## Background
A builder of small handling robots drives each joint from a stepper motor. When the power is cut the joint must stay where it is, and the control must notice a lost step. The builder wants one unit: a stepper motor with a holding brake that closes without power, and a position encoder. The maker builds small electric motors on its own lines and will make 20,000 a year.

## Goals
- Holding torque 0.42 N m; speed up to 1,500 rpm.
- Full step no coarser than 0.8°; feedback that resolves 0.2°.
- Side load of 63 N at the shaft's end; axial load of 10 N.
- Brake holds at least 0.8 N m, with no more than 1.5° of free play.
- A damaged encoder cable can be replaced without soldering or taking the motor off its bracket.

## Constraints
- The bracket has a 36 mm H8 recess, 2 mm deep, and four M4 threads on a 50 mm square. The screws go in from the motor's side, with a straight key from behind.
- The pulley has an 8 mm H7 bore, is 17 mm long and has two set screws at 90°. The shaft's end stands 21 mm in front of the bracket face.
- Behind that face: at most 140 mm long, 70 mm wide and 80 mm high, leads aside. All leads leave at the top, each with its own keyed plug.
- At most 1.5 kg without leads.
- Supply: 24 V, at most 17 W at standstill with the brake released, and 5 V for the encoder. The driver stands in a cabinet and will be chosen to suit the motor.
- Dry indoor air up to 40 °C, on an aluminium arm; IP30.
- Assembly is at benches with hand tools and plain gauges; there is no optical alignment station.
- The tool room can take on few new tools, so pieces should repeat where they can.

## Design

**What the shaft has to carry**

The bracket's screw pattern calls for a 60 mm frame. The pulley pulls with 63 N, 21 mm in front of the mounting face. With bearing centres 8 and 38 mm behind that face, the front bearing carries 63 × 59 / 30 = 124 N and the rear one 61 N. A 6000 bearing is rated at about 4.6 kN, so load doesn't choose it; the 10 mm journal does. At the front bearing's edge the 8 mm shaft bends under 63 × 25 = 1,575 N mm, which is 31 MPa. Even tripled at the sharp step, it stays far below 303's fatigue limit of about 240 MPa.

**A fine step from few teeth**

The full step may be 0.8° at most. A two-phase motor makes four steps a tooth pitch, so it would need 113 rotor teeth. On a 36 mm bore that is a pitch of 1.0 mm and teeth of about 0.4 mm, narrower than 0.5 mm sheet is thick. Five phases make ten steps a pitch: 50 teeth give 0.72°, with teeth 0.9 mm wide that a die can cut. The driver isn't fixed yet, so I take five phases.

The stator has ten poles with four teeth each, and opposite coils form a phase. Each coil is 35 turns of 0.4 mm wire. Joined in a pentagon, the phases need five leads. Ten separate leads at 2 mm pitch would be 19.7 mm wide, against 9.7 mm for five.

The rotor is two stacks of 17 sheets with an axially magnetised ring, 26 mm across and 3 mm thick, between them. The stacks must stand half a tooth pitch apart. I set the teeth a quarter pitch off the bore's flat, so the same sheet turned over gives the offset, and one die makes both. The shaft is non-magnetic because a magnetic one would bridge the magnet. Both stator and rotor sheets are M400-50A: at 1,500 rpm each stator tooth sees 25 × 50 = 1,250 cycles a second.

The air gap is 0.08 mm a side. Spigots on both bells, turned in one chucking with their bearing seats, enter the honed bore. At worst the fit lets a spigot sit 0.026 mm off centre and its position zone adds 0.0125 mm, so half the gap is left for the bearings' own fit and play.

**Brake in the middle, encoder at the end**

Both go behind the motor. With the encoder between motor and brake, its gap would have to be set before the brake goes on, and the brake would have to come off for any repair. So the encoder goes last, under a cap. From the front the sections are 10 mm flange, 25 stack, 9 rear bell, 4 brake plate, 46 brake housing, 18 encoder housing and 12 cap: 124 mm.

One tapped steel plate ties this together. Four M3 × 45 screws from the front clamp the motor to it. Three M3 × 40 screws hold the brake and four M3 × 55 screws the rear housings, both from behind. The motor stays clamped when the brake is opened. The field cup's spigot passes through the plate into the rear bell and centres its threads.

**Holding 0.8 N m and letting go again**

Six springs press an armature against a friction disc, and the disc against a fixed pressure plate. Each spring is 18.1 mm long free and 12.2 mm fitted; at about 3.95 N/mm it gives 23.3 N, so there are 140 N in all. The bands' mean radius is 16.25 mm. At the lining's lowest friction of 0.25, two faces hold 2 × 0.25 × 140 × 0.01625 = 1.1 N m; at the usual 0.35 they hold 1.6. One face would need 197 N of springs for 0.8 N m. I estimate the hot coil's pull at 170 N once wear has opened the gap to 0.3 mm, so that brake would not release. Two faces it is.

The coil has 1,250 turns and 53 ohm, so it takes 24² / 53 = 10.9 W. The new gap is 0.2 mm at most. It is the length of three turned spacers less armature and disc, and the spacers are ground in sets to the measured pieces. The disc floats on a square hub. Ground flats in a broached square leave 0.4 to 0.7° of play.

**An encoder gap that no shoulder can hold**

A reflective sensor faces a 500-line disc, which gives 2,000 edges a turn, or 0.18°. The sensor isn't in the model yet, only its 1.63 mm of room. I plan a gap of 1.1 mm, within 0.25 mm. Between sensor and disc lie two housings, the plate, the rear bell's floor, the board, the sensor, a bearing and the shaft; I estimate their scatter at 0.33 mm either way. A shoulder on the shaft therefore can't set the gap. Instead the hub slides on until the disc stops on a 1.1 mm gauge laid on the sensor, and a set screw locks it. The shaft's shoulder stands 0.63 mm clear of the hub for that scatter.

The gap must also survive a pull on the shaft. A wave washer at the front preloads both bearings, and the rear outer ring is bonded in its seat. The groove for the compound is 4 mm wide: π × 26 × 4 = 327 mm², which at 2 MPa holds 650 N.

**Pieces and how they are made**

- Front flange, rear bell and encoder housing are die-cast A380, drafted, with 0.4 mm of stock where they are turned.
- The brake housing is an extrusion. As a casting with 1.5° of draft it would lose 1.2 mm a side over 46 mm. The extrusion keeps an even 1.8 mm wall, and its screw ports come with the profile.
- The field cup is pressed and sintered from iron powder, with its coil groove and lead channel formed in the press.
- Armature and pressure plate are blanked, ground and nickel plated.
- Insulators and bobbin are PBT-GF30, for the coils' heat. One insulator serves both ends of the stack.
- Bearings, magnet, wave washer, code disc, screws and plugs are bought.

**Leads, and a key past them**

The motor's five wires leave through a dovetailed grommet in the rear bell, the brake's two through a grommet in the brake housing. The encoder cable leaves through a hood whose notch is open to the rear. With the cap off, the cable unplugs from the board and lifts out with its grommet; a tie under the grommet takes any pull.

The body's corners are fluted at 5.5 mm radius round each mounting screw, so an M4 head and its key fit. The cap's two ears for cable ties have 4.5 mm holes in line with the upper screws, and a 3 mm hex key passes them.

**Order of assembly**

Rotor and stator are built aside. The stator goes on the rear bell, then come rotor, wave washer and flange. The rotor is magnetised here, before the brake coil is near. Plate and field cup follow, and the tie screws are tightened, so the bearing compound cures under preload. Then come springs, armature, hub, spacers, disc and pressure plate, the two housings, board, code wheel and cap. From the brake on, the main pieces go in from behind, and only the encoder's gap needs a gauge.

**Check against the brief**

- Holding torque 0.42 N m: missed when warm, by estimate. I get 0.43 cold, but the magnet loses about 0.12% a kelvin, which leaves 0.40 at 70 °C. It needs a stronger magnet or a longer stack, and then a test.
- 1,500 rpm: to be tested; torque falls with speed.
- Step 0.72°: met. Feedback 0.18° by the disc's lines: to be tested, with the sensor's signals.
- Side load 63 N: met, 31 MPa in the shaft, or 94 with the notch, against 240. Axial 10 N: met by estimate, with a preload of about 39 N.
- Brake 0.8 N m: met, 1.1 at the lowest friction. Release when hot and worn is to be tested.
- Free play 1.5°: met. The hub gives up to 0.7°, and the armature's slots 0.4° more at high torque.
- Power 17 W: not shown yet. At 24 V with the coils at 20 °C, four live phases take 4 × 1.4² × 0.7 = 5.5 W, and with the brake that is 16.4 W. Only 0.6 W is left for driver, leads and coil tolerance, so the driver must lower the brake's voltage after release.
- Size: met at 124 mm long (of 140), 60.1 wide over the label (of 70) and 71.5 high over the cap's eye (of 80).
- Mass 1.5 kg: met. My first estimate was 1.15 kg; the pieces add up to about 1.3.
- Bracket: met, with a 36 h8 pilot 1.5 mm high and 4.5 mm holes on a 50 mm square. Pulley: met, with an 8 h7 shaft end and two 17 mm flats at 90°. Key access, top exits and cable change: met, as described above.
- IP30: to be tested. The gap round the shaft is 1 mm.
- 40 °C air: to be tested. I expect about 70 °C at the encoder housing on a 250 mm square plate in 45 °C air; its electronics stop at 85 °C.
- Bench assembly: met, apart from winding, pressing on the bearings and magnetising, which need the motor line's machines. Repeated pieces: met by the rotor sheet and the insulator. Few new tools: not shown; some 16 pieces need a die or mould, and the tool room must say if it can take them on. 20,000 a year suits these tools; not costed.

Weak spots I accept: the long housing screws have only 3.1 mm of thread in the plate. The brake's gap can't be adjusted for wear; how many stops it lasts before reaching 0.3 mm is still to be worked out. The sensor's gap range and its best orientation must be checked against its data sheet and on the first samples.

design.py (build123d, millimetres) builds the pieces and their assembly, and ends with product, the parts list, where each made piece names the folder of its shop programs. Its other words: bodies: what moves as one, the first standing still; joins: how the copies of a body hold; joints: a tree, each at 0 in the pose drawn; after: joints that move first; flexible: thin and springy; stops: copies that meet at the end of a range; springs: their two ends; cables: drawn only; order: each copy with the way it comes from, and how far; show: about six seconds of the product at work; in_place: wound, tied or threaded where it sits; yearly: how many are made in a year; spec: the ratings, loads, sizes and flows of such a product; drives: what moves each axis; tools: tool points with their payload; tolerances: datums, sizes and fits that matter, by piece. Part 1 of 2:

FILE: design.py
"""Five-phase hybrid stepper motor, 60 mm frame, with a power-off brake and an optical encoder.

Each piece is built with z along the shaft toward the rear and y up. A station is a distance behind the mounting face.
"""
from functools import cache
from math import cos, radians, sin, tan

from build123d import *


# Frame
FRAME, BODY_D, FLUTE_R, FLUTE_EDGE_R = 60, 68, 5.5, 1
MOUNT_PITCH, MOUNT_HOLE, FLANGE_T, FLANGE_R = 50, 4.5, 7, 4
PILOT_D, PILOT_H, PILOT_RIM, PILOT_SINK, SHAFT_HOLE = 36, 1.5, 1.5, 0.5, 10
PILOT_PAD_D, PILOT_PAD_H, PILOT_GROOVE_W, PILOT_GROOVE_DEPTH, PILOT_GROOVE_R = 19, 0.3, 1.5, 0.4, 18.8
TIE_X, TIE_Y, TIE_BORE, TIE_SEAT, TIE_L = 26, 16.5, 6.5, 2.5, 45
M3, M3_CLEAR, M3_CORE = 3, 3.4, 2.5
LEAD_IN, SLIP, PRESS = 0.3, 0.02, 0.01
DRAFT, CORE_DRAFT, STOCK, CAST_R, FLOOR_R = 1.5, 2, 0.4, 0.8, 0.6

# Lengths of the sections, and their stations
FRONT_L, STACK_L, BELL_L, PLATE_T, HOUSING_L, ENCODER_L, CAP_L = 10, 25, 9, 4, 46, 18, 12
STACK_AT = FRONT_L
BELL_AT = STACK_AT + STACK_L
PLATE_AT = BELL_AT + BELL_L
BRAKE_AT = PLATE_AT + PLATE_T
ENCODER_AT = BRAKE_AT + HOUSING_L
CAP_AT = ENCODER_AT + ENCODER_L

# End bells and bearings
BEARING_BORE, BEARING_D, BEARING_W, INNER_RING_D = 10, 26, 8, 15.1
JOURNAL_FIT = 0.004  # k5: takes about 6 um of the 8 to 23 um of play in a C3 bearing
SPIGOT_POSITION = 0.025  # the zone for each spigot's axis, about its bearing seat
WELL_R, FRONT_FLOOR, SEAT_FLOOR, SPIGOT_L, BELL_BORE = 27.2, 3, 2, 1.5, 22
WASHER_D, WASHER_BORE, WASHER_T, WASHER_H, WASHER_BITE, WAVES = 25.5, 20.5, 0.3, 1, 0.2, 3
FRONT_BEARING_AT = FRONT_FLOOR + WASHER_H
REAR_BEARING_AT = PLATE_AT - SEAT_FLOOR - BEARING_W
BOND_W, BOND_DEPTH, BOND_RAMP = 4, 0.1, 0.5  # groove for retaining compound in the rear seat

# Magnetic circuit
SHEET, POLES, POLE_TEETH, ROTOR_TEETH = 0.5, 10, 4, 50
BORE_D, AIR_GAP, TOOTH_W, TOOTH_H = 36, 0.08, 0.9, 0.8
SHOE, YOKE, NECK_W, SLOT_MOUTH = 20, 25.5, 4.4, 1.6
POLE_PITCH, TOOTH_PITCH = 360 / POLES, 360 / ROTOR_TEETH
TOOTH_SHIFTS = (0, -0.4, 0.2, -0.2, 0.4)  # tooth pitches, phase by phase: 0.72 degrees a full step
ROTOR_D = BORE_D - 2 * AIR_GAP
# The rotor stands 1.5 off the front spigot: 0.7 for the wave washer's travel, 0.6 for the scatter of the stacks
ROTOR_AT, CUP_SHEETS, MAGNET_D, MAGNET_T = 13, 17, 26, 3
STATOR_SHEETS = round(STACK_L / SHEET)
MAGNET_AT = ROTOR_AT + CUP_SHEETS * SHEET
COLLAR_AT = MAGNET_AT + MAGNET_T + CUP_SHEETS * SHEET

# Winding
LINER_T, LINER_PLAY, LINER_L, LINER_DRAFT = 1, 0.05, STACK_L / 2 - 0.2, 0.5
INSULATOR_R, INSULATOR_FLAT, INSULATOR_T, GUARD_H, NEEDLE_GAP = 26.9, 26.4, 0.8, 3.5, 2.4
PEG_D, PEG_AT, PEG_H, PEG_PLAY, COIL_BUILD, COIL_WIRE = 1.5, 25.5, 1.5, 0.2, 2.5, 0.4
RING_R, RING_BORE_R, RING_T = 26.7, 19.3, 1
START_PAD_R, END_PAD_R, LEAD_PAD_Y = 20.9, 25.1, 24.2
# A phase starts on an even pole and ends on the opposite one; seen from the bore, all ten coils are wound the same way.
# The board joins each phase's end to the start of the next in this list, and that corner to its lead. Round the pentagon
# the phases then lie at -72, 0, 72, 144 and 216 electrical degrees, so the four live ones give 3.08 times the torque of one.
START_POLES = (8, 0, 2, 4, 6)
RING_AT = BELL_AT + GUARD_H

# Motor leads and their grommet
LEAD_AT, LEAD_D, LEAD_PITCH, LEADS = 40.3, 1.7, 2, 5
GROMMET_W, GROMMET_FOOT, GROMMET_Y = 13, 15, 27
GROMMET_SQUEEZE = 0.8

# Shaft
OUTPUT_D, OUTPUT_L, FLAT_L, FLAT_DEPTH, CENTRE_D, END_CHAMFER = 8, 21, 17, 0.5, 2.5, 0.5
ROTOR_BORE, COLLAR_D, WAIST_D, HUB_BORE, TAIL_D = 12, 14, 9, 8, 6
JOURNAL_OVER, RELIEF_W, RELIEF_DEPTH = 0.5, 1, 0.2

# Brake
CUP_D, CUP_L, CUP_BORE, CUP_FLOOR, CUP_SPIGOT, CUP_FLAT = 48, 26, 10.5, 4, 5.5, 23.5
CORE_D, GROOVE_D, BRAKE_R, BRAKE_SCREW_L = 24, 36, 21, 40
CHANNEL_W, CHANNEL_TOP, CHANNEL_R = 7, 20.5, 1
SPRINGS, SPRING_D, SPRING_WIRE, SPRING_COILS, SPRING_FREE, POCKET_D, POCKET_L = 6, 3.7, 0.63, 14, 18.1, 4, 12
BOBBIN_L, BOBBIN_WALL, BOBBIN_PLAY, WINDING_R, START_SLOT, RESIN_SINK = 21, 1, 0.15, 17.5, 1, 0.4
GATE_VESTIGE = 0.5
GATE_FLAT = WINDING_R - GATE_VESTIGE
TERMINAL_D, TERMINAL_L, TERMINAL_X, TERMINAL_Y, TERMINAL_HOLE, BRAKE_COIL_WIRE = 1, 4, 1.9, 18.8, 1.1, 0.224
BRAKE_GAP, PLATES_D, ARMATURE_T, ARMATURE_BORE, PRESSURE_T, PRESSURE_BORE = 0.2, 47.2, 3.6, 10.5, 2.6, 28
DISC_D, DISC_T, BAND_BORE, DISC_RELIEF, DISC_SINK, DISC_BOSS_D, DISC_BOSS_L = 35.5, 4.4, 29.5, 0.3, 1, 26, 3
SPACERS, SPACER_D, SPACER_BORE, SPACER_PLAY, SPACER_ANGLE, SLOT_ROOM = 3, 5.5, 3.2, 0.15, 30, 0.2
HUB_L, HUB_AF, HUB_R, HUB_STOCK, HUB_SCREW, SQUARE_R, BROACH_STOCK = 13, 16, 2, 0.1, 9.5, 1, 0.2
HUB_PLAY = 0.05  # ground flats in a broached 16 H8 square: 0.4 to 0.7 degrees of backlash, one full step at most
SET_SCREW_L, PLATE_PLAY = 4, 0.1
PLATE_HOLE = BELL_BORE + PLATE_PLAY  # the field cup's spigot passes it into the rear bell, and so centres the plate's threads
LEAD_HOLE_AT, BRAKE_LEAD_HOLE, SLEEVE_BORE, BRAKE_LEAD_WAY, LEAD_BEND_R, LEAD_FORK_L = 53.5, 4.2, 3.5, 2.6, 4, 6
# The spacers are ground in sets of three to the measured armature and disc, so a new brake's gap is 0.17 to 0.2
SPACER_L = BRAKE_GAP + ARMATURE_T + DISC_T
POLE_FACE_AT = BRAKE_AT + CUP_L
ARMATURE_AT = POLE_FACE_AT + BRAKE_GAP
PRESSURE_AT = POLE_FACE_AT + SPACER_L
SPRING_AT = POLE_FACE_AT - POCKET_L
BOBBIN_AT = BRAKE_AT + CUP_FLOOR
HUB_AT = ARMATURE_AT + ARMATURE_T + DISC_SINK

# Brake housing
BRAKE_LEAD_AT, BUSH_HOLE, BUSH_D, BUSH_LIP, BRAKE_BUSH_H, SLEEVE_TIE_H = 53, 7, 9.5, 1, 2, 10
HOUSING_WALL, PORT_X, PORT_Y, PORT_D, PORT_BOSS, PORT_SLIT, LONG_SCREW_L = 1.8, 13, 23.5, 3.5, 7.5, 2, 55

# Encoder housing and end cap
HOOD_FOOT, HOOD_TOP, HOOD_H, HOOD_R, ENCODER_LEAD_AT, ENCODER_BUSH_H = 30, 21, 7.5, 2, 102, 3
JACKET_END, CORE_WIRE_D, CORE_LAY_R, BUSH_SQUEEZE = 0.5, 0.9, 1.2, 0.25
STRAP, SMALL_STRAP = (2.5, 1, (4, 4, 4.5)), (1.8, 0.8, (2.4, 3.2, 3.2))  # cable ties: width, thickness and head
EAR_FROM, EAR_TO, RAMP_TO, RECESS_X, RECESS_Y, RECESS_R, EAR_W = 3, 7, 7, 19.5, 8.5, 4.5, 9
EYE_X, EYE_Y, EYE_D, EYE_HOLE, EYE_T = 18.5, 34, 15, 8, 2.5
CAP_BOSS_R, BULKHEAD_T, BULKHEAD_HOLE, RIM_L, RIM_WALL = 3.1, 2.5, 10, 2, 3
BOSS_D, BOSS_H, POST_D, POST_H, POST_R, TAP_DEPTH, TAP_RUNOUT = 11, 5.9, 6.2, 11, 18.5, 7.5, 1.5
CAP_WALL, CAP_DRAFT, CAP_SCREW_X, CAP_SCREW_Y, CAP_SCREW_L, WELL_D = 2, 1, 24, 13, 8, 6.5
TAB_W, TAB_L, TAB_DEPTH, TAB_PLAY = 1.2, 1.5, 3, 0.15
CAP_INSET, CAP_EDGE = 0.5, 0.5

# Encoder
BOARD_D, BOARD_TOP, BOARD_T, BOARD_BORE, BOARD_HOLE, BOARD_SCREW, BOARD_SCREW_L = 45, 21, 1.6, 10, 2.7, 2.5, 6
TAIL_AT, WHEEL_HUB_D, WHEEL_HUB_L, NOSE_D, NOSE_L, WHEEL_SCREW = 108, 14, 9, 9, 1, 6
CODE_D, CODE_T, TRACK_R = 25, 0.3, 11
SENSOR_H, CODE_GAP = 1.63, 1.1  # the AEDR-8300's height, and the gap from its top to the code disc
SOCKET, PLUG, PLUG_PROUD, SOCKET_PITCH = (13.9, 7.6, 4.8), (12.9, 6.8, 3.8), 2, 2
SOCKET_BODY, SOCKET_CHEEK, SOCKET_ROW, SOCKET_PIN, SOCKET_PIN_L, SOCKET_HOLE = 6, 0.7, 6.25, 0.5, 3.4, 0.75  # JST S6B-PH-K
PLUG_GRIP, PLUG_KEY, PLUG_FLANGE = 0.04, (2, 4, 1), (13.8, 0.8, 4.5)
BOARD_AT = ENCODER_AT + POST_H
CODE_AT = BOARD_AT + BOARD_T + SENSOR_H + CODE_GAP
WHEEL_AT = CODE_AT + CODE_T - NOSE_L
SHAFT_END = TAIL_AT + WHEEL_HUB_L

# Label and leads outside
LABEL_AT, LABEL_L, LABEL_H, LABEL_R, LABEL_T = 14.5, 96, 32, 3, 0.1
MOTOR_SLEEVE_D, BRAKE_SLEEVE_D, ENCODER_CABLE_D, BRAKE_WIRE_D = 7, 6, 5, 1.3
MOTOR_PLUG, BRAKE_PLUG, SIGNAL_PLUG = (13.8, 9.6, 19.6), (5.4, 9.6, 19.6), (9.85, 8.3, 14)
POWER_PITCH = 4.2

HALF = FRAME / 2
UP = (Align.CENTER, Align.CENTER, Align.MIN)
DOWN = (Align.CENTER, Align.CENTER, Align.MAX)


def polar(radius, angle):
    return radius * cos(radians(angle)), radius * sin(radians(angle))


def corners(x, y):
    return [(x, y), (-x, y), (-x, -y), (x, -y)]


def lean(length, angle):
    return length * tan(radians(angle))


MOUNT_SPOTS = corners(MOUNT_PITCH / 2, MOUNT_PITCH / 2)
TIE_SPOTS = corners(TIE_X, TIE_Y)
PORT_SPOTS = corners(PORT_X, PORT_Y)
CAP_SPOTS = corners(CAP_SCREW_X, CAP_SCREW_Y)
POST_SPOTS = [(POST_R, 0), (0, -POST_R), (-POST_R, 0)]
SPACER_SPOTS = [polar(BRAKE_R, SPACER_ANGLE + k * 360 / SPACERS) for k in range(SPACERS)]
PLATE_SPOTS = [*TIE_SPOTS, *PORT_SPOTS, *SPACER_SPOTS, *[(x, -y) for x, y in SPACER_SPOTS]]
SPRING_SPOTS = [polar(BRAKE_R, k * 360 / SPRINGS) for k in range(SPRINGS)]
TERMINAL_SPOTS = [(TERMINAL_X, TERMINAL_Y), (-TERMINAL_X, TERMINAL_Y)]
SOCKET_SPOTS = [((k - 2.5) * SOCKET_PITCH, -SOCKET_ROW) for k in range(6)]  # from the socket's mouth
# Each coil's pad on the connection board lies behind the slot after its pole: radius, angle
COIL_PADS = [(START_PAD_R if pole in START_POLES else END_PAD_R, (pole + 0.5) * POLE_PITCH) for pole in range(POLES)]
LEAD_XS = [((LEADS - 1) / 2 - k) * LEAD_PITCH for k in range(LEADS)]


# Shared sketches

def body_outline(inset=0, edge=FLUTE_EDGE_R, hood=False):
    """The body's section: a square with turned-off corners, fluted for the mounting screws."""
    with BuildSketch() as outline:
        Rectangle(FRAME - 2 * inset, FRAME - 2 * inset)
        Circle(BODY_D / 2 - inset, mode=Mode.INTERSECT)
        with Locations(*MOUNT_SPOTS):
            Circle(FLUTE_R + inset, mode=Mode.SUBTRACT)
        fillet([v for v in outline.vertices() if max(abs(v.X), abs(v.Y)) < HALF - inset - 0.1], edge)
        if hood:
            slope = (HOOD_FOOT - HOOD_TOP) / 2 / HOOD_H
            foot, top = HOOD_FOOT / 2 + 2 * slope - inset / 2, HOOD_TOP / 2 - inset / 2
            low, high = HALF - 2 - inset, HALF + HOOD_H - inset
            Polygon((-foot, low), (foot, low), (top, high), (-top, high), align=None)
            fillet(outline.vertices().group_by(Axis.Y)[-1], HOOD_R)
    return outline.sketch


def drafted(sketch, start, end, angle):
    """The sketch extruded from one z to another, narrowing on the way."""
    with BuildPart() as body:
        with BuildSketch(Plane.XY.offset(start)):
            add(sketch)
        extrude(amount=end - start)
        draft(body.faces().filter_by(Axis.Z, reverse=True), Plane.XY.offset(start), angle if end > start else -angle)
    return body.part


def half_section(points, rounded=(), radius=CAST_R):
    """A section of (radius, z) points to revolve; the corners listed by number are rounded."""
    with BuildSketch(Plane.XZ) as section:
        with BuildLine():
            Polyline(*points, close=True)
        make_face()
        if rounded:
            fillet([section.vertices().sort_by_distance((*points[k], 0))[0] for k in rounded], radius)
    return section.sketch


def core_pin(d, start, end, angle=CORE_DRAFT, blind=False):
    return half_section([(0, start), (d / 2, start), (d / 2 - lean(abs(end - start), angle), end), (0, end)], (2,) if blind else ())


def tube_section(outside, bore, length, edge=LEAD_IN):
    """A ring's section with its four edges broken."""
    r, b = outside / 2, bore / 2
    return half_section([(b + edge, 0), (r - edge, 0), (r, edge), (r, length - edge), (r - edge, length),
                         (b + edge, length), (b, length - edge), (b, edge)])


def slots(inset=0):
    """The ten winding slots."""
    with BuildSketch() as pattern:
        RegularPolygon(YOKE - inset, POLES, major_radius=False, rotation=POLE_PITCH / 2)
        RegularPolygon(SHOE + inset, POLES, major_radius=False, rotation=POLE_PITCH / 2, mode=Mode.SUBTRACT)
        with PolarLocations(SHOE, POLES):
            Rectangle(SHOE, NECK_W + 2 * inset, mode=Mode.SUBTRACT)
    return pattern.sketch


def bell_well(face, floor, way):
    """The cast room for the coil ends; way is the side on which the stator lies."""
    top = face + way * (SPIGOT_L + STOCK)
    taper, boss = lean(abs(top - floor), CORE_DRAFT), BORE_D / 2 + STOCK
    return half_section([(boss, top), (boss + taper, floor), (WELL_R - taper / 2, floor), (WELL_R + taper / 2, top)], (1, 2))


def bell_register(face, way):
    """The turned face for the stator and the undercut spigot that enters its bore, from the outside in."""
    r = (BORE_D - SLIP) / 2
    steps = [(FRAME * 0.6, 0), (WELL_R - 1, 0), (r + 2, -LEAD_IN), (r, -LEAD_IN), (r, SPIGOT_L - LEAD_IN), (r - LEAD_IN, SPIGOT_L)]
    return [(radius, face + way * z) for radius, z in steps]


def bell_cut(face, floor, way):
    """All that the lathe takes from a bell's stator side, with the 26 H7 seat for a 6000 bearing."""
    tip, seat, register = face + way * SPIGOT_L, BEARING_D / 2, bell_register(face, way)
    return half_section([*register, (seat + LEAD_IN, tip), (seat, tip - way * LEAD_IN), (seat, floor), (0, floor),
                         (0, tip + way), (register[0][0], tip + way)])


def grommet_outline(over=0):
    """The dovetail that holds the motor leads' grommet."""
    flare = (GROMMET_FOOT - GROMMET_W) / 2 / (HALF - GROMMET_Y) * over
    foot, top = GROMMET_FOOT / 2 + flare, GROMMET_W / 2 - flare
    with BuildSketch() as outline:
        Polygon((-foot, GROMMET_Y - over), (foot, GROMMET_Y - over), (top, HALF + over), (-top, HALF + over), align=None)
    return outline.sketch


# Motor

def front_flange_casting():
    boss_top, sunk, face = FRONT_L + SPIGOT_L + STOCK, PILOT_D / 2 - PILOT_RIM, PILOT_SINK - PILOT_H
    with BuildPart() as casting:
        with BuildSketch(Plane.XY.offset(-STOCK)):
            RectangleRounded(FRAME, FRAME, FLANGE_R)
        extrude(amount=FLANGE_T + STOCK, taper=DRAFT)
        with BuildSketch(Plane.XY.offset(-STOCK)):
            add(body_outline())
        extrude(amount=FRONT_L + 2 * STOCK, taper=DRAFT)
        Cylinder(SHOE, boss_top, align=UP)
        revolve(bell_well(FRONT_L, FRONT_FLOOR, 1), Axis.Z, mode=Mode.SUBTRACT)
        revolve(core_pin(BEARING_D - 2 * STOCK, boss_top, FRONT_FLOOR + STOCK, blind=True), Axis.Z, mode=Mode.SUBTRACT)
        # Pilot, with a sunk face inside its rim and a low pad round the shaft
        revolve(half_section([(0, -STOCK), (PILOT_D / 2 + 1.5 * STOCK, -STOCK), (PILOT_D / 2 + STOCK, -PILOT_H - STOCK),
                              (sunk + STOCK, -PILOT_H - STOCK), (sunk - PILOT_SINK, face),
                              (PILOT_PAD_D / 2 + 1, face), (PILOT_PAD_D / 2, face - PILOT_PAD_H), (0, face - PILOT_PAD_H)]), Axis.Z)
    return casting.part


def make_front_flange():
    pilot = (PILOT_D - SLIP) / 2
    with BuildPart() as flange:
        add(front_flange_casting())
        revolve(bell_cut(FRONT_L, FRONT_FLOOR, 1), Axis.Z, mode=Mode.SUBTRACT)
        # Mounting face of the 60 mm stepper frame: 36 h8 pilot, four M4 screws on a 50 square
        revolve(half_section([(FRAME, 0), (pilot, 0), (pilot, LEAD_IN - PILOT_H), (pilot - LEAD_IN, -PILOT_H),
                              (0, -PILOT_H), (0, -2 * PILOT_H), (FRAME, -2 * PILOT_H)]), Axis.Z, mode=Mode.SUBTRACT)
        # Groove round the pilot's root
        with Locations((0, 0, PILOT_GROOVE_DEPTH - PILOT_GROOVE_W / 2)):
            Torus(PILOT_GROOVE_R, PILOT_GROOVE_W / 2, mode=Mode.SUBTRACT)
        Hole(SHAFT_HOLE / 2)
        with Locations(*MOUNT_SPOTS):
            Hole(MOUNT_HOLE / 2)
        with Locations(*TIE_SPOTS):
            Hole(M3_CLEAR / 2)
            Cylinder(TIE_BORE / 2, TIE_SEAT, align=UP, mode=Mode.SUBTRACT)
    return flange.part


def rear_bell_casting():
    boss_top, floor = -SPIGOT_L - STOCK, BELL_L - SEAT_FLOOR
    with BuildPart() as casting:
        add(drafted(body_outline(), BELL_L + STOCK, -STOCK, DRAFT))
        Cylinder(SHOE, -boss_top, align=DOWN)
        revolve(bell_well(0, floor, -1), Axis.Z, mode=Mode.SUBTRACT)
        revolve(core_pin(BEARING_D - 2 * STOCK, boss_top, floor - STOCK, blind=True), Axis.Z, mode=Mode.SUBTRACT)
        revolve(core_pin(BELL_BORE - 2 * STOCK, floor - STOCK, BELL_L + STOCK), Axis.Z, mode=Mode.SUBTRACT)
        # Notch for the motor leads
        with BuildSketch(Plane.XY.offset(-STOCK)):
            add(grommet_outline(over=2))
        extrude(amount=floor + STOCK, taper=CORE_DRAFT, mode=Mode.SUBTRACT)
    return casting.part


def bond_groove():
    """Holds the compound that locks the rear bearing, as (radius, z) points; the lands on both sides centre the ring."""
    seat, start = BEARING_D / 2, REAR_BEARING_AT - BELL_AT + (BEARING_W - BOND_W) / 2
    return [(seat, start), (seat + BOND_DEPTH, start + BOND_RAMP), (seat + BOND_DEPTH, start + BOND_W - BOND_RAMP), (seat, start + BOND_W)]


def make_rear_bell():
    with BuildPart() as bell:
        add(rear_bell_casting())
        revolve(bell_cut(0, BELL_L - SEAT_FLOOR, -1), Axis.Z, mode=Mode.SUBTRACT)
        revolve(half_section(bond_groove()), Axis.Z, mode=Mode.SUBTRACT)
        split(bisect_by=Plane.XY.offset(BELL_L), keep=Keep.BOTTOM)
        with Locations((0, 0, BELL_L)):
            CounterSinkHole(BELL_BORE / 2, BELL_BORE / 2 + LEAD_IN, counter_sink_angle=90)
        with Locations(*TIE_SPOTS):
            Hole(M3_CLEAR / 2)
    return bell.part


def make_lead_grommet():
    """Drawn free: it stands proud of its notch, so the stator squeezes it onto the leads."""
    with BuildPart() as grommet:
        with BuildSketch(Plane.XY.offset(-GROMMET_SQUEEZE)):
            add(grommet_outline(over=2))
        extrude(amount=BELL_L - SEAT_FLOOR + GROMMET_SQUEEZE, taper=DRAFT)
        with Locations((0, (HALF + GROMMET_Y) / 2)):
            Box(FRAME, HALF - GROMMET_Y, 2 * BELL_L, mode=Mode.INTERSECT)
        with BuildSketch(Plane.XZ):
            with Locations(*[(x, LEAD_AT - BELL_AT) for x in LEAD_XS]):
                Circle(LEAD_D / 2)
            with Locations((0, LEAD_AT - BELL_AT)):
                Rectangle((LEADS - 1) * LEAD_PITCH, 0.7 * LEAD_D)
        extrude(amount=-FRAME, mode=Mode.SUBTRACT)
    return grommet.part


def stator_bore(stock=0):
    """The bore with four teeth a pole, each phase's teeth shifted against the last."""
    with BuildSketch() as bore:
        Circle(BORE_D / 2 + TOOTH_H)
        for pole in range(POLES):
            first = pole * POLE_PITCH + (TOOTH_SHIFTS[pole % 5] - (POLE_TEETH - 1) / 2) * TOOTH_PITCH
            with PolarLocations(BORE_D / 2, POLE_TEETH, first, POLE_TEETH * TOOTH_PITCH):
                Rectangle(3 * TOOTH_H, TOOTH_W, mode=Mode.SUBTRACT)
        Circle(BORE_D / 2 - stock)
    return bore.sketch


def open_slots():
    with BuildSketch() as pattern:
        add(slots())
        with PolarLocations(SHOE, POLES, POLE_PITCH / 2):
            Rectangle(NECK_W, SLOT_MOUTH)
    return pattern.sketch


@cache
def make_stator_lamination():
    with BuildPart() as lamination:
        with BuildSketch():
            add(body_outline())
            add(open_slots(), mode=Mode.SUBTRACT)
            add(stator_bore(), mode=Mode.SUBTRACT)
            with Locations(*TIE_SPOTS):
                Circle(M3_CLEAR / 2, mode=Mode.SUBTRACT)
        extrude(amount=SHEET)
    return lamination.part


def rotor_outline(stock=0):
    """The teeth stand a quarter pitch off the bore's flat, so a stack turned over is half a pitch off the other."""
    with BuildSketch() as outline:
        Circle(ROTOR_D / 2 - TOOTH_H)
        with PolarLocations(ROTOR_D / 2, ROTOR_TEETH, 90 + TOOTH_PITCH / 4):
            Rectangle(3 * TOOTH_H, TOOTH_W)
        Circle(ROTOR_D / 2 + stock, mode=Mode.INTERSECT)
    return outline.sketch


def rotor_bore():
    with BuildSketch() as bore:
        Circle(ROTOR_BORE / 2)
        with Locations((0, ROTOR_BORE / 2 + SLIP)):
            Rectangle(ROTOR_BORE, 2 * FLAT_DEPTH, mode=Mode.SUBTRACT)
    return bore.sketch


@cache
def make_rotor_lamination():
    with BuildPart() as lamination:
        with BuildSketch():
            add(rotor_outline())
            add(rotor_bore(), mode=Mode.SUBTRACT)
        extrude(amount=SHEET)
    return lamination.part


# The shaft's steps: diameter, from station, to station. Output 8 h7, journals 10 k5 for 6000-2Z/C3 bearings.
SHAFT_STEPS = {
    "output": (OUTPUT_D - PRESS, -OUTPUT_L, FRONT_BEARING_AT),
    "front journal": (BEARING_BORE + JOURNAL_FIT, FRONT_BEARING_AT, FRONT_BEARING_AT + BEARING_W),
    "rotor seat": (ROTOR_BORE - 2 * SLIP, FRONT_BEARING_AT + BEARING_W, COLLAR_AT),
    "collar": (COLLAR_D, COLLAR_AT, REAR_BEARING_AT),
    "rear journal": (BEARING_BORE + JOURNAL_FIT, REAR_BEARING_AT, REAR_BEARING_AT + BEARING_W + JOURNAL_OVER),
    "waist": (WAIST_D, REAR_BEARING_AT + BEARING_W + JOURNAL_OVER, HUB_AT),
    "hub seat": (HUB_BORE - SLIP, HUB_AT, TAIL_AT),
    "tail": (TAIL_D - SLIP, TAIL_AT, SHAFT_END),
}
# Reliefs at the shoulders that a ring or hub comes up to: diameter of the step, from station
SHAFT_RELIEFS = [*[(SHAFT_STEPS[k][0], SHAFT_STEPS[k][2] - RELIEF_W) for k in ("front journal", "rotor seat")],
                 *[SHAFT_STEPS[k][:2] for k in ("rear journal", "hub seat", "tail")]]
SCREW_FLAT_L = 6
# Flats: nominal diameter, from station, length, and whether a second one stands at 90 degrees
SHAFT_FLATS = [(OUTPUT_D, -OUTPUT_L, FLAT_L, True),
               (ROTOR_BORE, FRONT_BEARING_AT + BEARING_W, COLLAR_AT - FRONT_BEARING_AT - BEARING_W, False),
               (HUB_BORE, HUB_AT + HUB_SCREW - SCREW_FLAT_L / 2, SCREW_FLAT_L, True),
               (TAIL_D, SHAFT_END - SCREW_FLAT_L, SCREW_FLAT_L, False)]


def make_shaft():
    with BuildPart() as shaft:
        for name, (d, start, end) in SHAFT_STEPS.items():
            r, edge = d / 2, END_CHAMFER if name == "output" else LEAD_IN
            front = [(r - edge, start), (r, start + edge)] if end <= COLLAR_AT else [(r, start)]
            rear = [(r, end - edge), (r - edge, end)] if start > COLLAR_AT else [(r, end)]
            revolve(half_section([(0, start), *front, *rear, (0, end)]), Axis.Z)
        for d, start in SHAFT_RELIEFS:
            with BuildSketch(Plane.XY.offset(start)):
                Circle(COLLAR_D)
                Circle(round(d) / 2 - RELIEF_DEPTH, mode=Mode.SUBTRACT)
            extrude(amount=RELIEF_W, mode=Mode.SUBTRACT)
        for d, start, length, both in SHAFT_FLATS:
            with BuildSketch(Plane.XY.offset(start)):
                with PolarLocations(d / 2, 2 if both else 1, 90, 180):
                    Rectangle(2 * FLAT_DEPTH, d)
            extrude(amount=length, mode=Mode.SUBTRACT)
        # 60 degree centres
        for end, way in ((-OUTPUT_L, 1), (SHAFT_END, -1)):
            revolve(half_section([(0, end), (CENTRE_D / 2, end), (0, end + way * lean(CENTRE_D / 2, 60))]), Axis.Z, mode=Mode.SUBTRACT)
    return shaft.part


@cache
def make_insulator():
    with BuildPart() as insulator:
        # Slot liners, which end just short of the middle of the stack
        add([drafted(slot, 0, -LINER_L, LINER_DRAFT) for slot in slots(LINER_PLAY).faces()])
        with BuildSketch(Plane.XY.offset(-LINER_L)):
            add(slots(LINER_T - lean(LINER_L, LINER_DRAFT)))
        extrude(amount=LINER_L, taper=LINER_DRAFT, mode=Mode.SUBTRACT)
        with BuildSketch():
            Circle(INSULATOR_R)
            # Flat along which the gate is trimmed: it keeps the vestige off the bell's wall
            with Locations((INSULATOR_FLAT, 0)):
                Rectangle(INSULATOR_R, INSULATOR_R, align=(Align.MIN, Align.CENTER), mode=Mode.SUBTRACT)
            RegularPolygon(SHOE, POLES, major_radius=False, rotation=POLE_PITCH / 2, mode=Mode.SUBTRACT)
            add(slots(LINER_T), mode=Mode.SUBTRACT)
        extrude(amount=INSULATOR_T)
        # Guards on both sides of the coil ends; they carry the connection board
        for inner in (SHOE, YOKE - LINER_T):
            with BuildSketch(Plane.XY.offset(INSULATOR_T)):
                RegularPolygon(inner + LINER_T, POLES, major_radius=False, rotation=POLE_PITCH / 2)
                RegularPolygon(inner, POLES, major_radius=False, rotation=POLE_PITCH / 2, mode=Mode.SUBTRACT)
            extrude(amount=GUARD_H - INSULATOR_T)
        with PolarLocations(PEG_AT, 2):
            Cylinder(PEG_D / 2, GUARD_H + PEG_H, align=UP)
        chamfer(insulator.edges().group_by(Axis.Z)[-1], LEAD_IN)
        # Gaps for the winding needle
        for start, end, angle in ((-LINER_L, INSULATOR_T, LINER_DRAFT), (INSULATOR_T, GUARD_H, 0)):
            with BuildSketch(Plane.XY.offset(start)):
                with PolarLocations(SHOE + LINER_T, POLES, POLE_PITCH / 2):
                    Rectangle(NECK_W, NEEDLE_GAP)
            extrude(amount=end - start, taper=angle, mode=Mode.SUBTRACT)
    return insulator.part


@cache
def make_coil():
    """On the pole that lies along x, about the middle of the stack."""
    width, length = NECK_W + 2 * LINER_T, STACK_L + 2 * INSULATOR_T
    with BuildPart() as coil:
        with BuildSketch(Plane.YZ.offset(SHOE + LINER_T)):
            RectangleRounded(width + 2 * COIL_BUILD, length + 2 * COIL_BUILD, COIL_BUILD)
            Rectangle(width, length, mode=Mode.SUBTRACT)
        extrude(amount=YOKE - SHOE - 2 * LINER_T)
    return coil.part


def make_connection_board():
    with BuildPart() as board:
        with BuildSketch():
            Circle(RING_R)
            Circle(RING_BORE_R, mode=Mode.SUBTRACT)
            with PolarLocations(PEG_AT + 1, 2):
                SlotCenterToCenter(2, PEG_D + PEG_PLAY, mode=Mode.SUBTRACT)
        extrude(amount=RING_T)
    return board.part


# Brake

def make_brake_plate():
    """The brake screws' holes are tapped twice over, mirrored, so the plate fits with either face and either edge up."""
    with BuildPart() as plate:
        extrude(body_outline(edge=PLATE_T / 2), amount=PLATE_T)
        Hole(PLATE_HOLE / 2)
        with Locations(*PLATE_SPOTS):
            Hole(M3 / 2)
    return plate.part


def lead_channel(inset=0):
    """Runs down the outer pole beside the coil, for the bobbin's lug and the two leads."""
    with BuildSketch() as channel:
        with Locations((0, CHANNEL_TOP - inset)):
            RectangleRounded(CHANNEL_W - 2 * inset, (GROOVE_D - CORE_D) / 2, CHANNEL_R, align=(Align.CENTER, Align.MAX))
    return channel.sketch


def coil_groove():
    with BuildSketch() as groove:
        Circle(GROOVE_D / 2)
        add(lead_channel())
        fillet([v for v in groove.vertices() if v.Y > 0 and Vector(v).length < GROOVE_D / 2 + 0.1], CHANNEL_R)
        Circle(CORE_D / 2, mode=Mode.SUBTRACT)
    return groove.sketch


def cup_outline(stock):
    """As pressed; the flat clocks the cup and leaves room for the tie on the leads."""
    with BuildSketch() as outline:
        Circle(CUP_D / 2 + stock)
        with Locations((0, CUP_FLAT)):
            Rectangle(CUP_D, CUP_D, align=(Align.CENTER, Align.MIN), mode=Mode.SUBTRACT)
    return outline.sketch


def make_field_cup():
    bore, spigot, rim = CUP_BORE / 2, (BELL_BORE - SLIP) / 2, (CUP_D - 2 * SLIP) / 2
    with BuildPart() as cup:
        revolve(half_section([(bore, -CUP_SPIGOT), (spigot - END_CHAMFER, -CUP_SPIGOT), (spigot, END_CHAMFER - CUP_SPIGOT), (spigot, 0),
                              (rim - END_CHAMFER, 0), (rim, END_CHAMFER), (rim, CUP_L - LEAD_IN), (rim - LEAD_IN, CUP_L), (bore, CUP_L)]), Axis.Z)
        extrude(cup_outline(STOCK), amount=CUP_L, both=True, mode=Mode.INTERSECT)
        with BuildSketch(Plane.XY.offset(CUP_FLOOR)):
            add(coil_groove())
        extrude(amount=CUP_L, mode=Mode.SUBTRACT)
        with Locations(*SPACER_SPOTS):
            Hole(M3_CLEAR / 2)
        with Locations(*[(x, y, CUP_L) for x, y in SPRING_SPOTS]):
            Hole(POCKET_D / 2, POCKET_L)
        # The leads leave at the foot of the channel
        with Locations(Plane((0, CUP_FLAT, LEAD_HOLE_AT - BRAKE_AT), z_dir=(0, 1, 0))):
            Hole(BRAKE_LEAD_HOLE / 2, CUP_FLAT - CHANNEL_TOP + LEAD_IN)
    return cup.part


def bobbin_window(outer):
    """The winding's section between the bobbin's drafted cheeks."""
    barrel = CORE_D / 2 + BOBBIN_PLAY + BOBBIN_WALL
    taper = lean(outer - barrel, CAP_DRAFT)
    return half_section([(barrel, BOBBIN_WALL), (outer, BOBBIN_WALL - taper),
                         (outer, BOBBIN_L - BOBBIN_WALL + taper), (barrel, BOBBIN_L - BOBBIN_WALL)], (0, 3), BOBBIN_WALL / 2)


def make_bobbin():
    cheek, bore = GROOVE_D / 2 - BOBBIN_PLAY, CORE_D / 2 + BOBBIN_PLAY
    with BuildPart() as bobbin:
        Cylinder(cheek, BOBBIN_L, align=UP)
        # Lug on the rear cheek: it carries the terminals and clocks the bobbin in the cup's channel
        with BuildSketch(Plane.XY.offset(BOBBIN_L)):
            add(lead_channel(BOBBIN_PLAY))
        extrude(amount=-BOBBIN_WALL)
        revolve(bobbin_window(CHANNEL_TOP + 1), Axis.Z, mode=Mode.SUBTRACT)
        Cone(bore, bore + lean(BOBBIN_L, LINER_DRAFT), BOBBIN_L, align=UP, mode=Mode.SUBTRACT)
        # Flat across both cheeks, along which the gate is trimmed: it keeps the vestige off the cup's wall
        with Locations((0, -GATE_FLAT)):
            Box(GROOVE_D, GROOVE_D, BOBBIN_L, align=(Align.CENTER, Align.MAX, Align.MIN), mode=Mode.SUBTRACT)
        # Holes for the terminals, and the slot in which the start of the wire passes the layers
        with BuildSketch(Plane.XY.offset(BOBBIN_L)):
            with Locations(*TERMINAL_SPOTS):
                Circle(TERMINAL_HOLE / 2)
            with Locations((0, bore + 1.6 * BOBBIN_WALL)):
                Rectangle(START_SLOT, CHANNEL_TOP, align=(Align.CENTER, Align.MIN))
        extrude(amount=-2 * BOBBIN_WALL, mode=Mode.SUBTRACT)
    return bobbin.part


@cache
def make_coil_terminal():
    with BuildPart() as pin:
        Cylinder(TERMINAL_D / 2, TERMINAL_L, align=DOWN)
        chamfer(pin.edges().sort_by(Axis.Z)[0], TERMINAL_D / 5)
    return pin.part


def brake_lead_way(side):
    """From the tip of its terminal down the channel and round into the cup's hole, as (station, x, y)."""
    tip, x = BOBBIN_AT + BOBBIN_L - TERMINAL_L, side * BRAKE_WIRE_D / 2
    return [(tip, side * TERMINAL_X, TERMINAL_Y), (tip - LEAD_FORK_L, x, TERMINAL_Y), (BRAKE_LEAD_AT + LEAD_BEND_R, x, TERMINAL_Y),
            (BRAKE_LEAD_AT, x, TERMINAL_Y + LEAD_BEND_R)]


def make_potting():
    """Fills groove and channel to just under the pole face; it beds the terminals and 15 mm of both leads with their bend."""
    tip, fork, _, end = [station - BOBBIN_AT for station, _, _ in brake_lead_way(0)]
    with BuildPart() as resin:
        extrude(coil_groove(), amount=CUP_L - CUP_FLOOR - RESIN_SINK)
        Cylinder(WINDING_R, BOBBIN_L, align=UP, mode=Mode.SUBTRACT)
        add(make_bobbin(), mode=Mode.SUBTRACT)
        add([Pos(*p, BOBBIN_L) * make_coil_terminal() for p in TERMINAL_SPOTS], mode=Mode.SUBTRACT)
        # The room that the leads take: side by side round the bend, then apart to the terminals
        with BuildLine(Plane.YZ):
            FilletPolyline((TERMINAL_Y, fork), (TERMINAL_Y, end), (HALF, end), radius=LEAD_BEND_R)
        with BuildSketch(Plane((0, TERMINAL_Y, fork))):
            SlotCenterToCenter(BRAKE_WIRE_D, BRAKE_WIRE_D)
        sweep(mode=Mode.SUBTRACT)
        for z, apart in ((fork, BRAKE_WIRE_D), (tip, 2 * TERMINAL_X)):
            with BuildSketch(Plane((0, TERMINAL_Y, z))):
                SlotCenterToCenter(apart, BRAKE_WIRE_D)
        loft(ruled=True, mode=Mode.SUBTRACT)
    return resin.part


def make_brake_coil():
    with BuildPart() as coil:
        revolve(bobbin_window(WINDING_R), Axis.Z)
    return coil.part


def make_armature():
    with BuildPart() as armature:
        with BuildSketch() as outline:
            Circle(PLATES_D / 2)
            with PolarLocations(BRAKE_R + SPACER_D / 2 - SLOT_ROOM, SPACERS, SPACER_ANGLE):
                SlotCenterToCenter(SPACER_D, SPACER_D + SPACER_PLAY, mode=Mode.SUBTRACT)
            flanks = outline.edges().filter_by(GeomType.LINE)
            fillet([v for v in flanks.vertices() if Vector(v).length > PLATES_D / 2 - 0.1], ARMATURE_T / 2)
            Circle(ARMATURE_BORE / 2, mode=Mode.SUBTRACT)
        extrude(amount=ARMATURE_T)
    return armature.part


def disc_core():
    """The cored square, which leaves stock for the broach."""
    with BuildSketch(mode=Mode.PRIVATE) as square:
        RectangleRounded(HUB_AF - 2 * BROACH_STOCK, HUB_AF - 2 * BROACH_STOCK, SQUARE_R)
    return drafted(square.sketch, -DISC_BOSS_L, DISC_T - DISC_SINK, LINER_DRAFT)


def friction_disc_blank():
    """As pressed, with stock on the two rubbing bands; the middle is sunk so that only they bear, and a boss lengthens the square."""
    r, band, boss, web = DISC_D / 2, BAND_BORE / 2, DISC_BOSS_D / 2, DISC_T - DISC_SINK
    with BuildPart() as blank:
        revolve(half_section([(0, -DISC_BOSS_L), (boss - lean(DISC_BOSS_L, DRAFT), -DISC_BOSS_L), (boss, DISC_RELIEF),
                              (band - DISC_RELIEF, DISC_RELIEF), (band + STOCK, -STOCK), (r, -STOCK),
                              (r - lean(DISC_T + 2 * STOCK, CAP_DRAFT), DISC_T + STOCK), (band + STOCK, DISC_T + STOCK),
                              (band - DISC_SINK, web), (0, web)], (2, 8), END_CHAMFER), Axis.Z)
        add(disc_core(), mode=Mode.SUBTRACT)
        chamfer(blank.faces().filter_by(Plane.XY).sort_by(Axis.Z)[-2].inner_wires()[0].edges(), END_CHAMFER + BROACH_STOCK)
    return blank.part


def make_friction_disc():
    with BuildPart() as disc:
        add(friction_disc_blank())
        for face, way in ((0, -1), (DISC_T, 1)):
            with BuildSketch(Plane.XY.offset(face)):
                Circle(DISC_D)
                Circle((DISC_BOSS_D + BAND_BORE) / 4, mode=Mode.SUBTRACT)
            extrude(amount=way * DISC_T, mode=Mode.SUBTRACT)
        with BuildSketch():
            RectangleRounded(HUB_AF, HUB_AF, SQUARE_R)
        extrude(amount=DISC_T, both=True, mode=Mode.SUBTRACT)
    return disc.part


def make_pressure_plate():
    with BuildPart() as plate:
        Cylinder(PLATES_D / 2, PRESSURE_T, align=UP)
        Hole(PRESSURE_BORE / 2)
        with Locations(*SPACER_SPOTS):
            Hole(M3_CLEAR / 2)
    return plate.part


@cache
def make_spacer():
    with BuildPart() as spacer:
        Cylinder(SPACER_D / 2, SPACER_L, align=UP)
        chamfer(spacer.edges().filter_by(GeomType.CIRCLE), LEAD_IN)
        Hole(SPACER_BORE / 2)
    return spacer.part


def hub_outline():
    """As pressed, with stock for grinding the flats."""
    size = HUB_AF - HUB_PLAY + 2 * HUB_STOCK
    with BuildSketch() as outline:
        RectangleRounded(size, size, HUB_R)
    return outline.sketch


def make_brake_hub():
    with BuildPart() as hub:
        with BuildSketch():
            add(hub_outline())
            Rectangle(HUB_AF - HUB_PLAY, HUB_AF - HUB_PLAY, mode=Mode.INTERSECT)
        extrude(amount=HUB_L)
        with Locations(Plane.YX):
            CounterSinkHole(HUB_BORE / 2, HUB_BORE / 2 + LEAD_IN, counter_sink_angle=90)
        for way in ((0, 1, 0), (-1, 0, 0)):
            with Locations(Plane((0, 0, HUB_SCREW), z_dir=way)):
                Cylinder(M3 / 2, HUB_AF, align=UP, mode=Mode.SUBTRACT)
    return hub.part


def housing_profile():
    """The extrusion: an even wall and four open screw ports."""
    with BuildSketch() as profile:
        add(body_outline())
        add(body_outline(HOUSING_WALL), mode=Mode.SUBTRACT)
        for x, y in PORT_SPOTS:
            with Locations(Location((x, y, 0), 0 if y > 0 else 180)):
                Circle(PORT_BOSS / 2)
                Rectangle(1.5 * HOUSING_WALL, HALF - PORT_Y - 1, align=(Align.CENTER, Align.MIN))
                Circle(PORT_D / 2, mode=Mode.SUBTRACT)
            with Locations(Plane((x, y, 0), x_dir=(-x, -y, 0))):
                Rectangle(PORT_BOSS, PORT_SLIT, align=(Align.MIN, Align.CENTER), mode=Mode.SUBTRACT)
    return profile.sketch


def make_brake_housing():
    with BuildPart() as housing:
        extrude(housing_profile(), amount=HOUSING_L)
        # The ports' lips are bored to sit on the field cup and to take the encoder housing's rim
        r = CUP_D / 2
        revolve(half_section([(0, 0), (r + LEAD_IN, 0), (r, LEAD_IN), (r, HOUSING_L - LEAD_IN), (r + LEAD_IN, HOUSING_L),
                              (0, HOUSING_L)]), Axis.Z, mode=Mode.SUBTRACT)
        with BuildSketch(Plane.XZ):
            SlotCenterToCenter(2 * (BRAKE_LEAD_AT - BRAKE_AT), BUSH_HOLE, rotation=90)
        extrude(amount=-FRAME, mode=Mode.SUBTRACT)
    return housing.part


# Encoder

def cable_notch(over=0):
    """In the hood's roof, open to the rear: with the cap off, the cable lifts out with its grommet and both plugs."""
    centre = ENCODER_LEAD_AT - ENCODER_AT
    foot, below = polar(BUSH_HOLE / 2 + over, CORE_DRAFT)
    mouth = foot + lean(ENCODER_L - centre + below, CORE_DRAFT)
    with BuildPart() as notch:
        with BuildSketch(Plane.XZ.offset(-HALF)):
            with Locations((0, centre)):
                Circle(BUSH_HOLE / 2 + over)
            Polygon((-foot, centre - below), (foot, centre - below), (mouth, ENCODER_L), (-mouth, ENCODER_L), align=None)
        extrude(amount=-HOOD_H)
    return notch.part


def roof(z):
    """The heights of the hood's roof, inside and outside."""
    return HALF + HOOD_H - CAP_INSET - CAP_WALL - lean(ENCODER_L - z, CORE_DRAFT), HALF + HOOD_H - lean(z + STOCK, DRAFT)


def encoder_housing_casting():
    with BuildPart() as casting:
        add(drafted(body_outline(hood=True), -STOCK, ENCODER_L, DRAFT))
        # The room, less a boss in each corner for the cap's screws
        with BuildSketch(mode=Mode.PRIVATE) as room:
            add(body_outline(CAP_INSET + CAP_WALL, edge=2 * CAST_R, hood=True))
            with Locations(*corners(CAP_SCREW_X + HALF - CAP_BOSS_R, CAP_SCREW_Y + HALF - CAP_BOSS_R)):
                RectangleRounded(FRAME, FRAME, CAP_BOSS_R, mode=Mode.SUBTRACT)
        add(drafted(room.sketch, ENCODER_L, BULKHEAD_T, CORE_DRAFT), mode=Mode.SUBTRACT)
        # Pads for the housing screws, posts for the board
        with Locations(*[(x, y, BULKHEAD_T) for x, y in PORT_SPOTS]):
            Cone(BOSS_D / 2, BOSS_D / 2 - lean(BOSS_H, CORE_DRAFT), BOSS_H - BULKHEAD_T, align=UP)
        with Locations(*[(x, y, BULKHEAD_T) for x, y in POST_SPOTS]):
            Cone(POST_D / 2, POST_D / 2 - lean(POST_H, DRAFT), POST_H - BULKHEAD_T, align=UP)
        fillet(casting.edges().filter_by_position(Axis.Z, BULKHEAD_T - 0.01, BULKHEAD_T + 0.01), FLOOR_R)
        # Rim that enters the brake housing
        outer, inner, tip, taper = CUP_D / 2 + STOCK, CUP_D / 2 - RIM_WALL, -RIM_L - STOCK, lean(RIM_L, 3 * CORE_DRAFT)
        revolve(half_section([(inner - RIM_L, 0), (inner - RIM_L, -STOCK), (inner - taper, -STOCK), (inner, tip), (outer, tip),
                              (outer + taper, -STOCK), (outer + RIM_L, -STOCK), (outer + RIM_L, 0)], (2, 5), FLOOR_R), Axis.Z)
        revolve(core_pin(BULKHEAD_HOLE, BULKHEAD_T, -STOCK, 3 * CORE_DRAFT), Axis.Z, mode=Mode.SUBTRACT)
        add(cable_notch(), mode=Mode.SUBTRACT)
    return casting.part


def make_encoder_housing():
    r = (CUP_D - 2 * SLIP) / 2
    with BuildPart() as housing:
        add(encoder_housing_casting())
        revolve(half_section([(FRAME, 0), (r, 0), (r, LEAD_IN - RIM_L), (r - LEAD_IN, -RIM_L), (0, -RIM_L), (0, -2 * RIM_L),
                              (FRAME, -2 * RIM_L)]), Axis.Z, mode=Mode.SUBTRACT)
        with Locations(*[(x, y, BOSS_H) for x, y in PORT_SPOTS]):
            Hole(M3_CLEAR / 2, BOSS_H)
        with Locations(*[(x, y, ENCODER_L) for x, y in CAP_SPOTS]):
            Hole(M3 / 2, TAP_DEPTH + TAP_RUNOUT)
        with Locations(*[(x, y, POST_H) for x, y in POST_SPOTS]):
            Hole(BOARD_SCREW / 2, TAP_DEPTH)
    return housing.part


def bush_nose(bore, height):
    """A cable bush's section outside its wall, as (radius, height) points."""
    neck, r = BUSH_HOLE / 2, BUSH_D / 2
    return [(r, 0), (r, BUSH_LIP), (neck + LEAD_IN, 1.5 * BUSH_LIP), (neck - LEAD_IN, height), (bore / 2, height)]


def make_encoder_grommet():
    """Drawn free: its lips pinch the roof, and its tongue is wider than the notch, which squeezes it onto the cable."""
    centre = ENCODER_LEAD_AT - ENCODER_AT
    start = centre - BUSH_D / 2
    (front_in, front_out), (rear_in, rear_out) = roof(start), roof(ENCODER_L)
    with BuildPart(mode=Mode.PRIVATE) as nose:
        revolve(half_section([(ENCODER_CABLE_D / 2, 0), *bush_nose(ENCODER_CABLE_D, ENCODER_BUSH_H)], (2,)), Axis.Z)
    with BuildPart() as grommet:
        with BuildSketch(Plane.YZ):
            Polygon((front_in, start), (front_out, start), (rear_out, ENCODER_L), (rear_in, ENCODER_L), align=None)
        extrude(amount=BUSH_D / 2, both=True)
        add(cable_notch(BUSH_SQUEEZE), mode=Mode.INTERSECT)
        # Lip under the roof
        with BuildSketch(Plane.YZ):
            Polygon((front_in - BUSH_LIP, start), (front_in, start), (rear_in, ENCODER_L), (rear_in - BUSH_LIP, ENCODER_L), align=None)
        extrude(amount=BUSH_D / 2, both=True)
        with Locations(Plane((0, rear_out, centre), z_dir=(0, 1, 0))):
            Hole(ENCODER_CABLE_D / 2)
            add(nose.part)
    return grommet.part

def make_encoder_board():
    with BuildPart() as board:
        with BuildSketch():
            Circle(BOARD_D / 2)
            with Locations((0, BOARD_TOP)):
                Rectangle(BOARD_D, BOARD_D, align=(Align.CENTER, Align.MIN), mode=Mode.SUBTRACT)
            Circle(BOARD_BORE / 2, mode=Mode.SUBTRACT)
            with Locations(*POST_SPOTS):
                Circle(BOARD_HOLE / 2, mode=Mode.SUBTRACT)
            with Locations((0, BOARD_TOP)), Locations(*SOCKET_SPOTS):
                Circle(SOCKET_HOLE / 2, mode=Mode.SUBTRACT)
        extrude(amount=BOARD_T)
    return board.part


def make_encoder_hub():
    bore, nose, r = TAIL_D / 2, NOSE_D / 2 - SLIP, WHEEL_HUB_D / 2
    with BuildPart() as hub:
        revolve(half_section([(bore + LEAD_IN, 0), (nose - LEAD_IN, 0), (nose, LEAD_IN), (nose, NOSE_L), (r, NOSE_L),
                              (r, WHEEL_HUB_L), (bore, WHEEL_HUB_L), (bore, LEAD_IN)]), Axis.Z)
        with Locations(Plane((0, 0, WHEEL_SCREW), z_dir=(0, 1, 0))):
            Cylinder(M3 / 2, WHEEL_HUB_D, align=UP, mode=Mode.SUBTRACT)
    return hub.part


def cap_dome(inset):
    """The body's section with a rounded end, and the hood sloping down onto it."""
    top, foot, back = HALF + HOOD_H - CAP_INSET - inset, HALF - CAP_INSET - inset - 0.5, inset / 3
    with BuildPart(mode=Mode.PRIVATE) as ramp:
        add(drafted(body_outline(CAP_INSET + inset, hood=True), 0, CAP_L, CAP_DRAFT))
        with BuildSketch(Plane.YZ):
            Polygon((foot, 0), (top, 0), (top, CAP_WALL - back), (foot, RAMP_TO - back), align=None)
        extrude(amount=HOOD_FOOT / 2 - inset / 4, both=True, mode=Mode.INTERSECT)
    with BuildPart() as dome:
        add(drafted(body_outline(CAP_INSET + inset, edge=FLUTE_EDGE_R + inset / 4), 0, CAP_L - inset, CAP_DRAFT))
        fillet(dome.faces().sort_by(Axis.Z)[-1].edges(), CAP_EDGE)
        add(ramp.part)
    return dome.part


def cap_recesses(inset):
    """The lower corners, cut away for their screws."""
    with BuildPart() as recesses:
        with BuildSketch(Plane.XY.offset(CAP_L)):
            with Locations(*[(side * (RECESS_X + HALF), -RECESS_Y - HALF) for side in (1, -1)]):
                RectangleRounded(FRAME + 2 * inset, FRAME + 2 * inset, RECESS_R + inset)
            with Locations(*CAP_SPOTS[:2]):
                Circle(WELL_D / 2 + inset * 0.8)
        extrude(amount=CAP_WALL - inset - CAP_L, taper=CAP_DRAFT)
    return recesses.part


def cap_flutes():
    """The upper flutes, which run on into the cap as far as its ears."""
    with BuildPart() as flutes:
        with Locations(*MOUNT_SPOTS[:2]):
            Cone(FLUTE_R + 2 * CAP_INSET, FLUTE_R + 1.5 * CAP_INSET, EAR_FROM, align=UP)
    return flutes.part


def cap_room():
    with BuildPart() as room:
        add(cap_dome(CAP_WALL))
        add(cap_recesses(CAP_WALL), mode=Mode.SUBTRACT)
    return room.part


def make_end_cap():
    with BuildPart() as cap:
        add(cap_dome(0))
        add(cap_recesses(0), mode=Mode.SUBTRACT)
        # Ears for cable ties, in line with the upper mounting holes
        with BuildSketch(mode=Mode.PRIVATE) as ears:
            for x, y in MOUNT_SPOTS[:2]:
                SlotCenterPoint((0.9 * x, 0.9 * y), (x, y), EAR_W)
        add([drafted(ear, EAR_FROM, EAR_TO, CAP_DRAFT) for ear in ears.sketch.faces()])
        # Eye beside the hood
        with BuildPart(mode=Mode.PRIVATE) as eye:
            taper = lean(EYE_T, CAP_DRAFT)
            revolve(half_section([(EYE_HOLE / 2, 0), (EYE_D / 2, 0), (EYE_D / 2 - taper, EYE_T), (EYE_HOLE / 2 + taper, EYE_T)],
                                 (2, 3), CAP_EDGE), Axis.Z)
        with Locations((EYE_X, EYE_Y)):
            add(eye.part)
        add(cap_flutes(), mode=Mode.SUBTRACT)
        with BuildSketch(Plane.XY.offset(EAR_TO)):
            with Locations(*MOUNT_SPOTS[:2]):
                Circle(MOUNT_HOLE / 2)
        extrude(amount=EAR_FROM - EAR_TO, taper=CAP_DRAFT, mode=Mode.SUBTRACT)
        add(cap_room(), mode=Mode.SUBTRACT)
        with Locations(*CAP_SPOTS):
            Hole(M3_CLEAR / 2)
        # Ribs whose ends locate the cap inside the housing
        wall = HALF - CAP_INSET - CAP_WALL
        with BuildSketch(Plane.XY.offset(CAP_L - CAP_WALL)):
            with PolarLocations(wall - TAB_DEPTH / 2, 3, 180, 270):
                Rectangle(TAB_DEPTH + 1, TAB_W + 2 * lean(CAP_L - CAP_WALL, LINER_DRAFT))
        extrude(amount=CAP_WALL - CAP_L, taper=LINER_DRAFT)
        with PolarLocations(wall - TAB_PLAY - TAB_DEPTH / 2, 3, 180, 270):
            Box(TAB_DEPTH, TAB_W, TAB_L, align=DOWN)
        chamfer(cap.edges().group_by(Axis.Z)[0], LEAD_IN)
    return cap.part


def make_label():
    with BuildPart() as label:
        with BuildSketch():
            RectangleRounded(LABEL_H, LABEL_L, LABEL_R)
        extrude(amount=LABEL_T)
    return label.part


# Springs and bought parts

def make_ring(outside, bore, length):
    with BuildPart() as ring:
        Cylinder(outside / 2, length, align=UP)
        Hole(bore / 2)
    return ring.part


def make_brake_spring():
    return make_ring(SPRING_D, SPRING_D - 2 * SPRING_WIRE, POCKET_L + BRAKE_GAP)


def make_wave_washer():
    """Preloads both bearings; drawn a little into the outer ring that it presses on."""
    rise, angles = (WASHER_H + WASHER_BITE - WASHER_T) / 2, range(0, 360, 15)
    rims = [Edge.make_spline([Vector(*polar(d / 2, a), rise * (1 + cos(radians(WAVES * a)))) for a in angles], periodic=True)
            for d in (WASHER_BORE, WASHER_D)]
    with BuildPart() as washer:
        add(Solid.extrude(Face.make_surface_from_curves(*rims), (0, 0, WASHER_T)))
    return washer.part


def make_lead_sleeve():
    return make_ring(BRAKE_LEAD_HOLE - 0.1, SLEEVE_BORE, CUP_FLAT - CHANNEL_TOP)


def make_bearing_ring(outside, bore):
    with BuildPart() as ring:
        revolve(tube_section(outside, bore, BEARING_W), Axis.Z)
    return ring.part


@cache
def make_pan_screw(d, length):
    head_d, head_h = {2.5: (5, 2.1), 3: (5.6, 2.4)}[d]
    with BuildPart() as screw:
        Cylinder(head_d / 2, head_h, align=UP)
        fillet(screw.edges().sort_by(Axis.Z)[-1], head_h / 2)
        Cylinder(d / 2, length, align=DOWN)
        for plane in (Plane.XZ, Plane.YZ):
            with BuildSketch(plane):
                Polygon((-d / 2, head_h), (-d / 6, head_h / 3), (d / 6, head_h / 3), (d / 2, head_h), align=None)
            extrude(amount=d / 9, both=True, mode=Mode.SUBTRACT)
    return screw.part


@cache
def make_cap_screw(length):
    with BuildPart() as screw:
        Cylinder(2.75, M3, align=UP)
        Cylinder(M3 / 2, length, align=DOWN)
        with BuildSketch(Plane.XY.offset(M3)):
            RegularPolygon(1.25, 6, major_radius=False)
        extrude(amount=-1.6, mode=Mode.SUBTRACT)
    return screw.part


@cache
def make_set_screw():
    with BuildPart() as screw:
        Cylinder(M3 / 2, SET_SCREW_L, align=DOWN)
        with BuildSketch():
            RegularPolygon(0.75, 6, major_radius=False)
        extrude(amount=-1.6, mode=Mode.SUBTRACT)
    return screw.part


def make_brake_grommet():
    """z = 0 is the outside of the wall that it sits in."""
    b, neck, r, inside = BRAKE_LEAD_WAY / 2, BUSH_HOLE / 2, BUSH_D / 2, -HOUSING_WALL
    with BuildPart() as bush:
        revolve(half_section([(b, inside - BUSH_LIP), (r, inside - BUSH_LIP), (r, inside), (neck, inside), (neck, 0),
                              *bush_nose(BRAKE_LEAD_WAY, BRAKE_BUSH_H)], (6,)), Axis.Z)
    return bush.part


def make_cable_tie(bundle=ENCODER_CABLE_D, strap=STRAP):
    """Drawn tight round a bundle; under a grommet it takes a pull on the cable to the wall."""
    width, thickness, head = strap
    with BuildPart() as tie:
        Cylinder(bundle / 2 + thickness, width, align=DOWN)
        with Locations((bundle / 2 + thickness / 4, 0)):
            Box(*head, align=(Align.MIN, Align.CENTER, Align.MAX))
        Hole(bundle / 2)
    return tie.part


def make_socket():
    """Side-entry header with a keyway, which holds its plug by friction; its mouth is at y = 0."""
    with BuildPart() as socket:
        Box(*SOCKET, align=(Align.CENTER, Align.MAX, Align.MIN))
        with Locations((0, PLUG_PROUD, SOCKET[2] / 2)):
            Box(PLUG[0] - PLUG_GRIP, PLUG[1], PLUG[2] - PLUG_GRIP, align=(Align.CENTER, Align.MAX, Align.CENTER), mode=Mode.SUBTRACT)
        with Locations((0, 0, SOCKET[2])):
            Box(*[1.2 * size for size in PLUG_KEY], align=(Align.CENTER, Align.MAX, Align.CENTER), mode=Mode.SUBTRACT)
        # The pins bend down between two cheeks behind the body, and enter the board one way only
        with Locations((0, -SOCKET_BODY)):
            Box(SOCKET[0] - 2 * SOCKET_CHEEK, *SOCKET[1:], align=(Align.CENTER, Align.MAX, Align.MIN), mode=Mode.SUBTRACT)
        with BuildSketch(Plane.XY.offset(-SOCKET_PIN_L)):
            with Locations(*SOCKET_SPOTS):
                Rectangle(SOCKET_PIN, SOCKET_PIN)
        extrude(amount=SOCKET_PIN_L + SOCKET[2] / 2)
    return socket.part


def make_board_plug():
    with BuildPart() as plug:
        for size in (PLUG, PLUG_FLANGE):
            Box(*size, align=(Align.CENTER, Align.MAX, Align.CENTER))
        with Locations((0, 0, PLUG[2] / 2)):
            Box(*PLUG_KEY, align=(Align.CENTER, Align.MAX, Align.CENTER))
    return plug.part
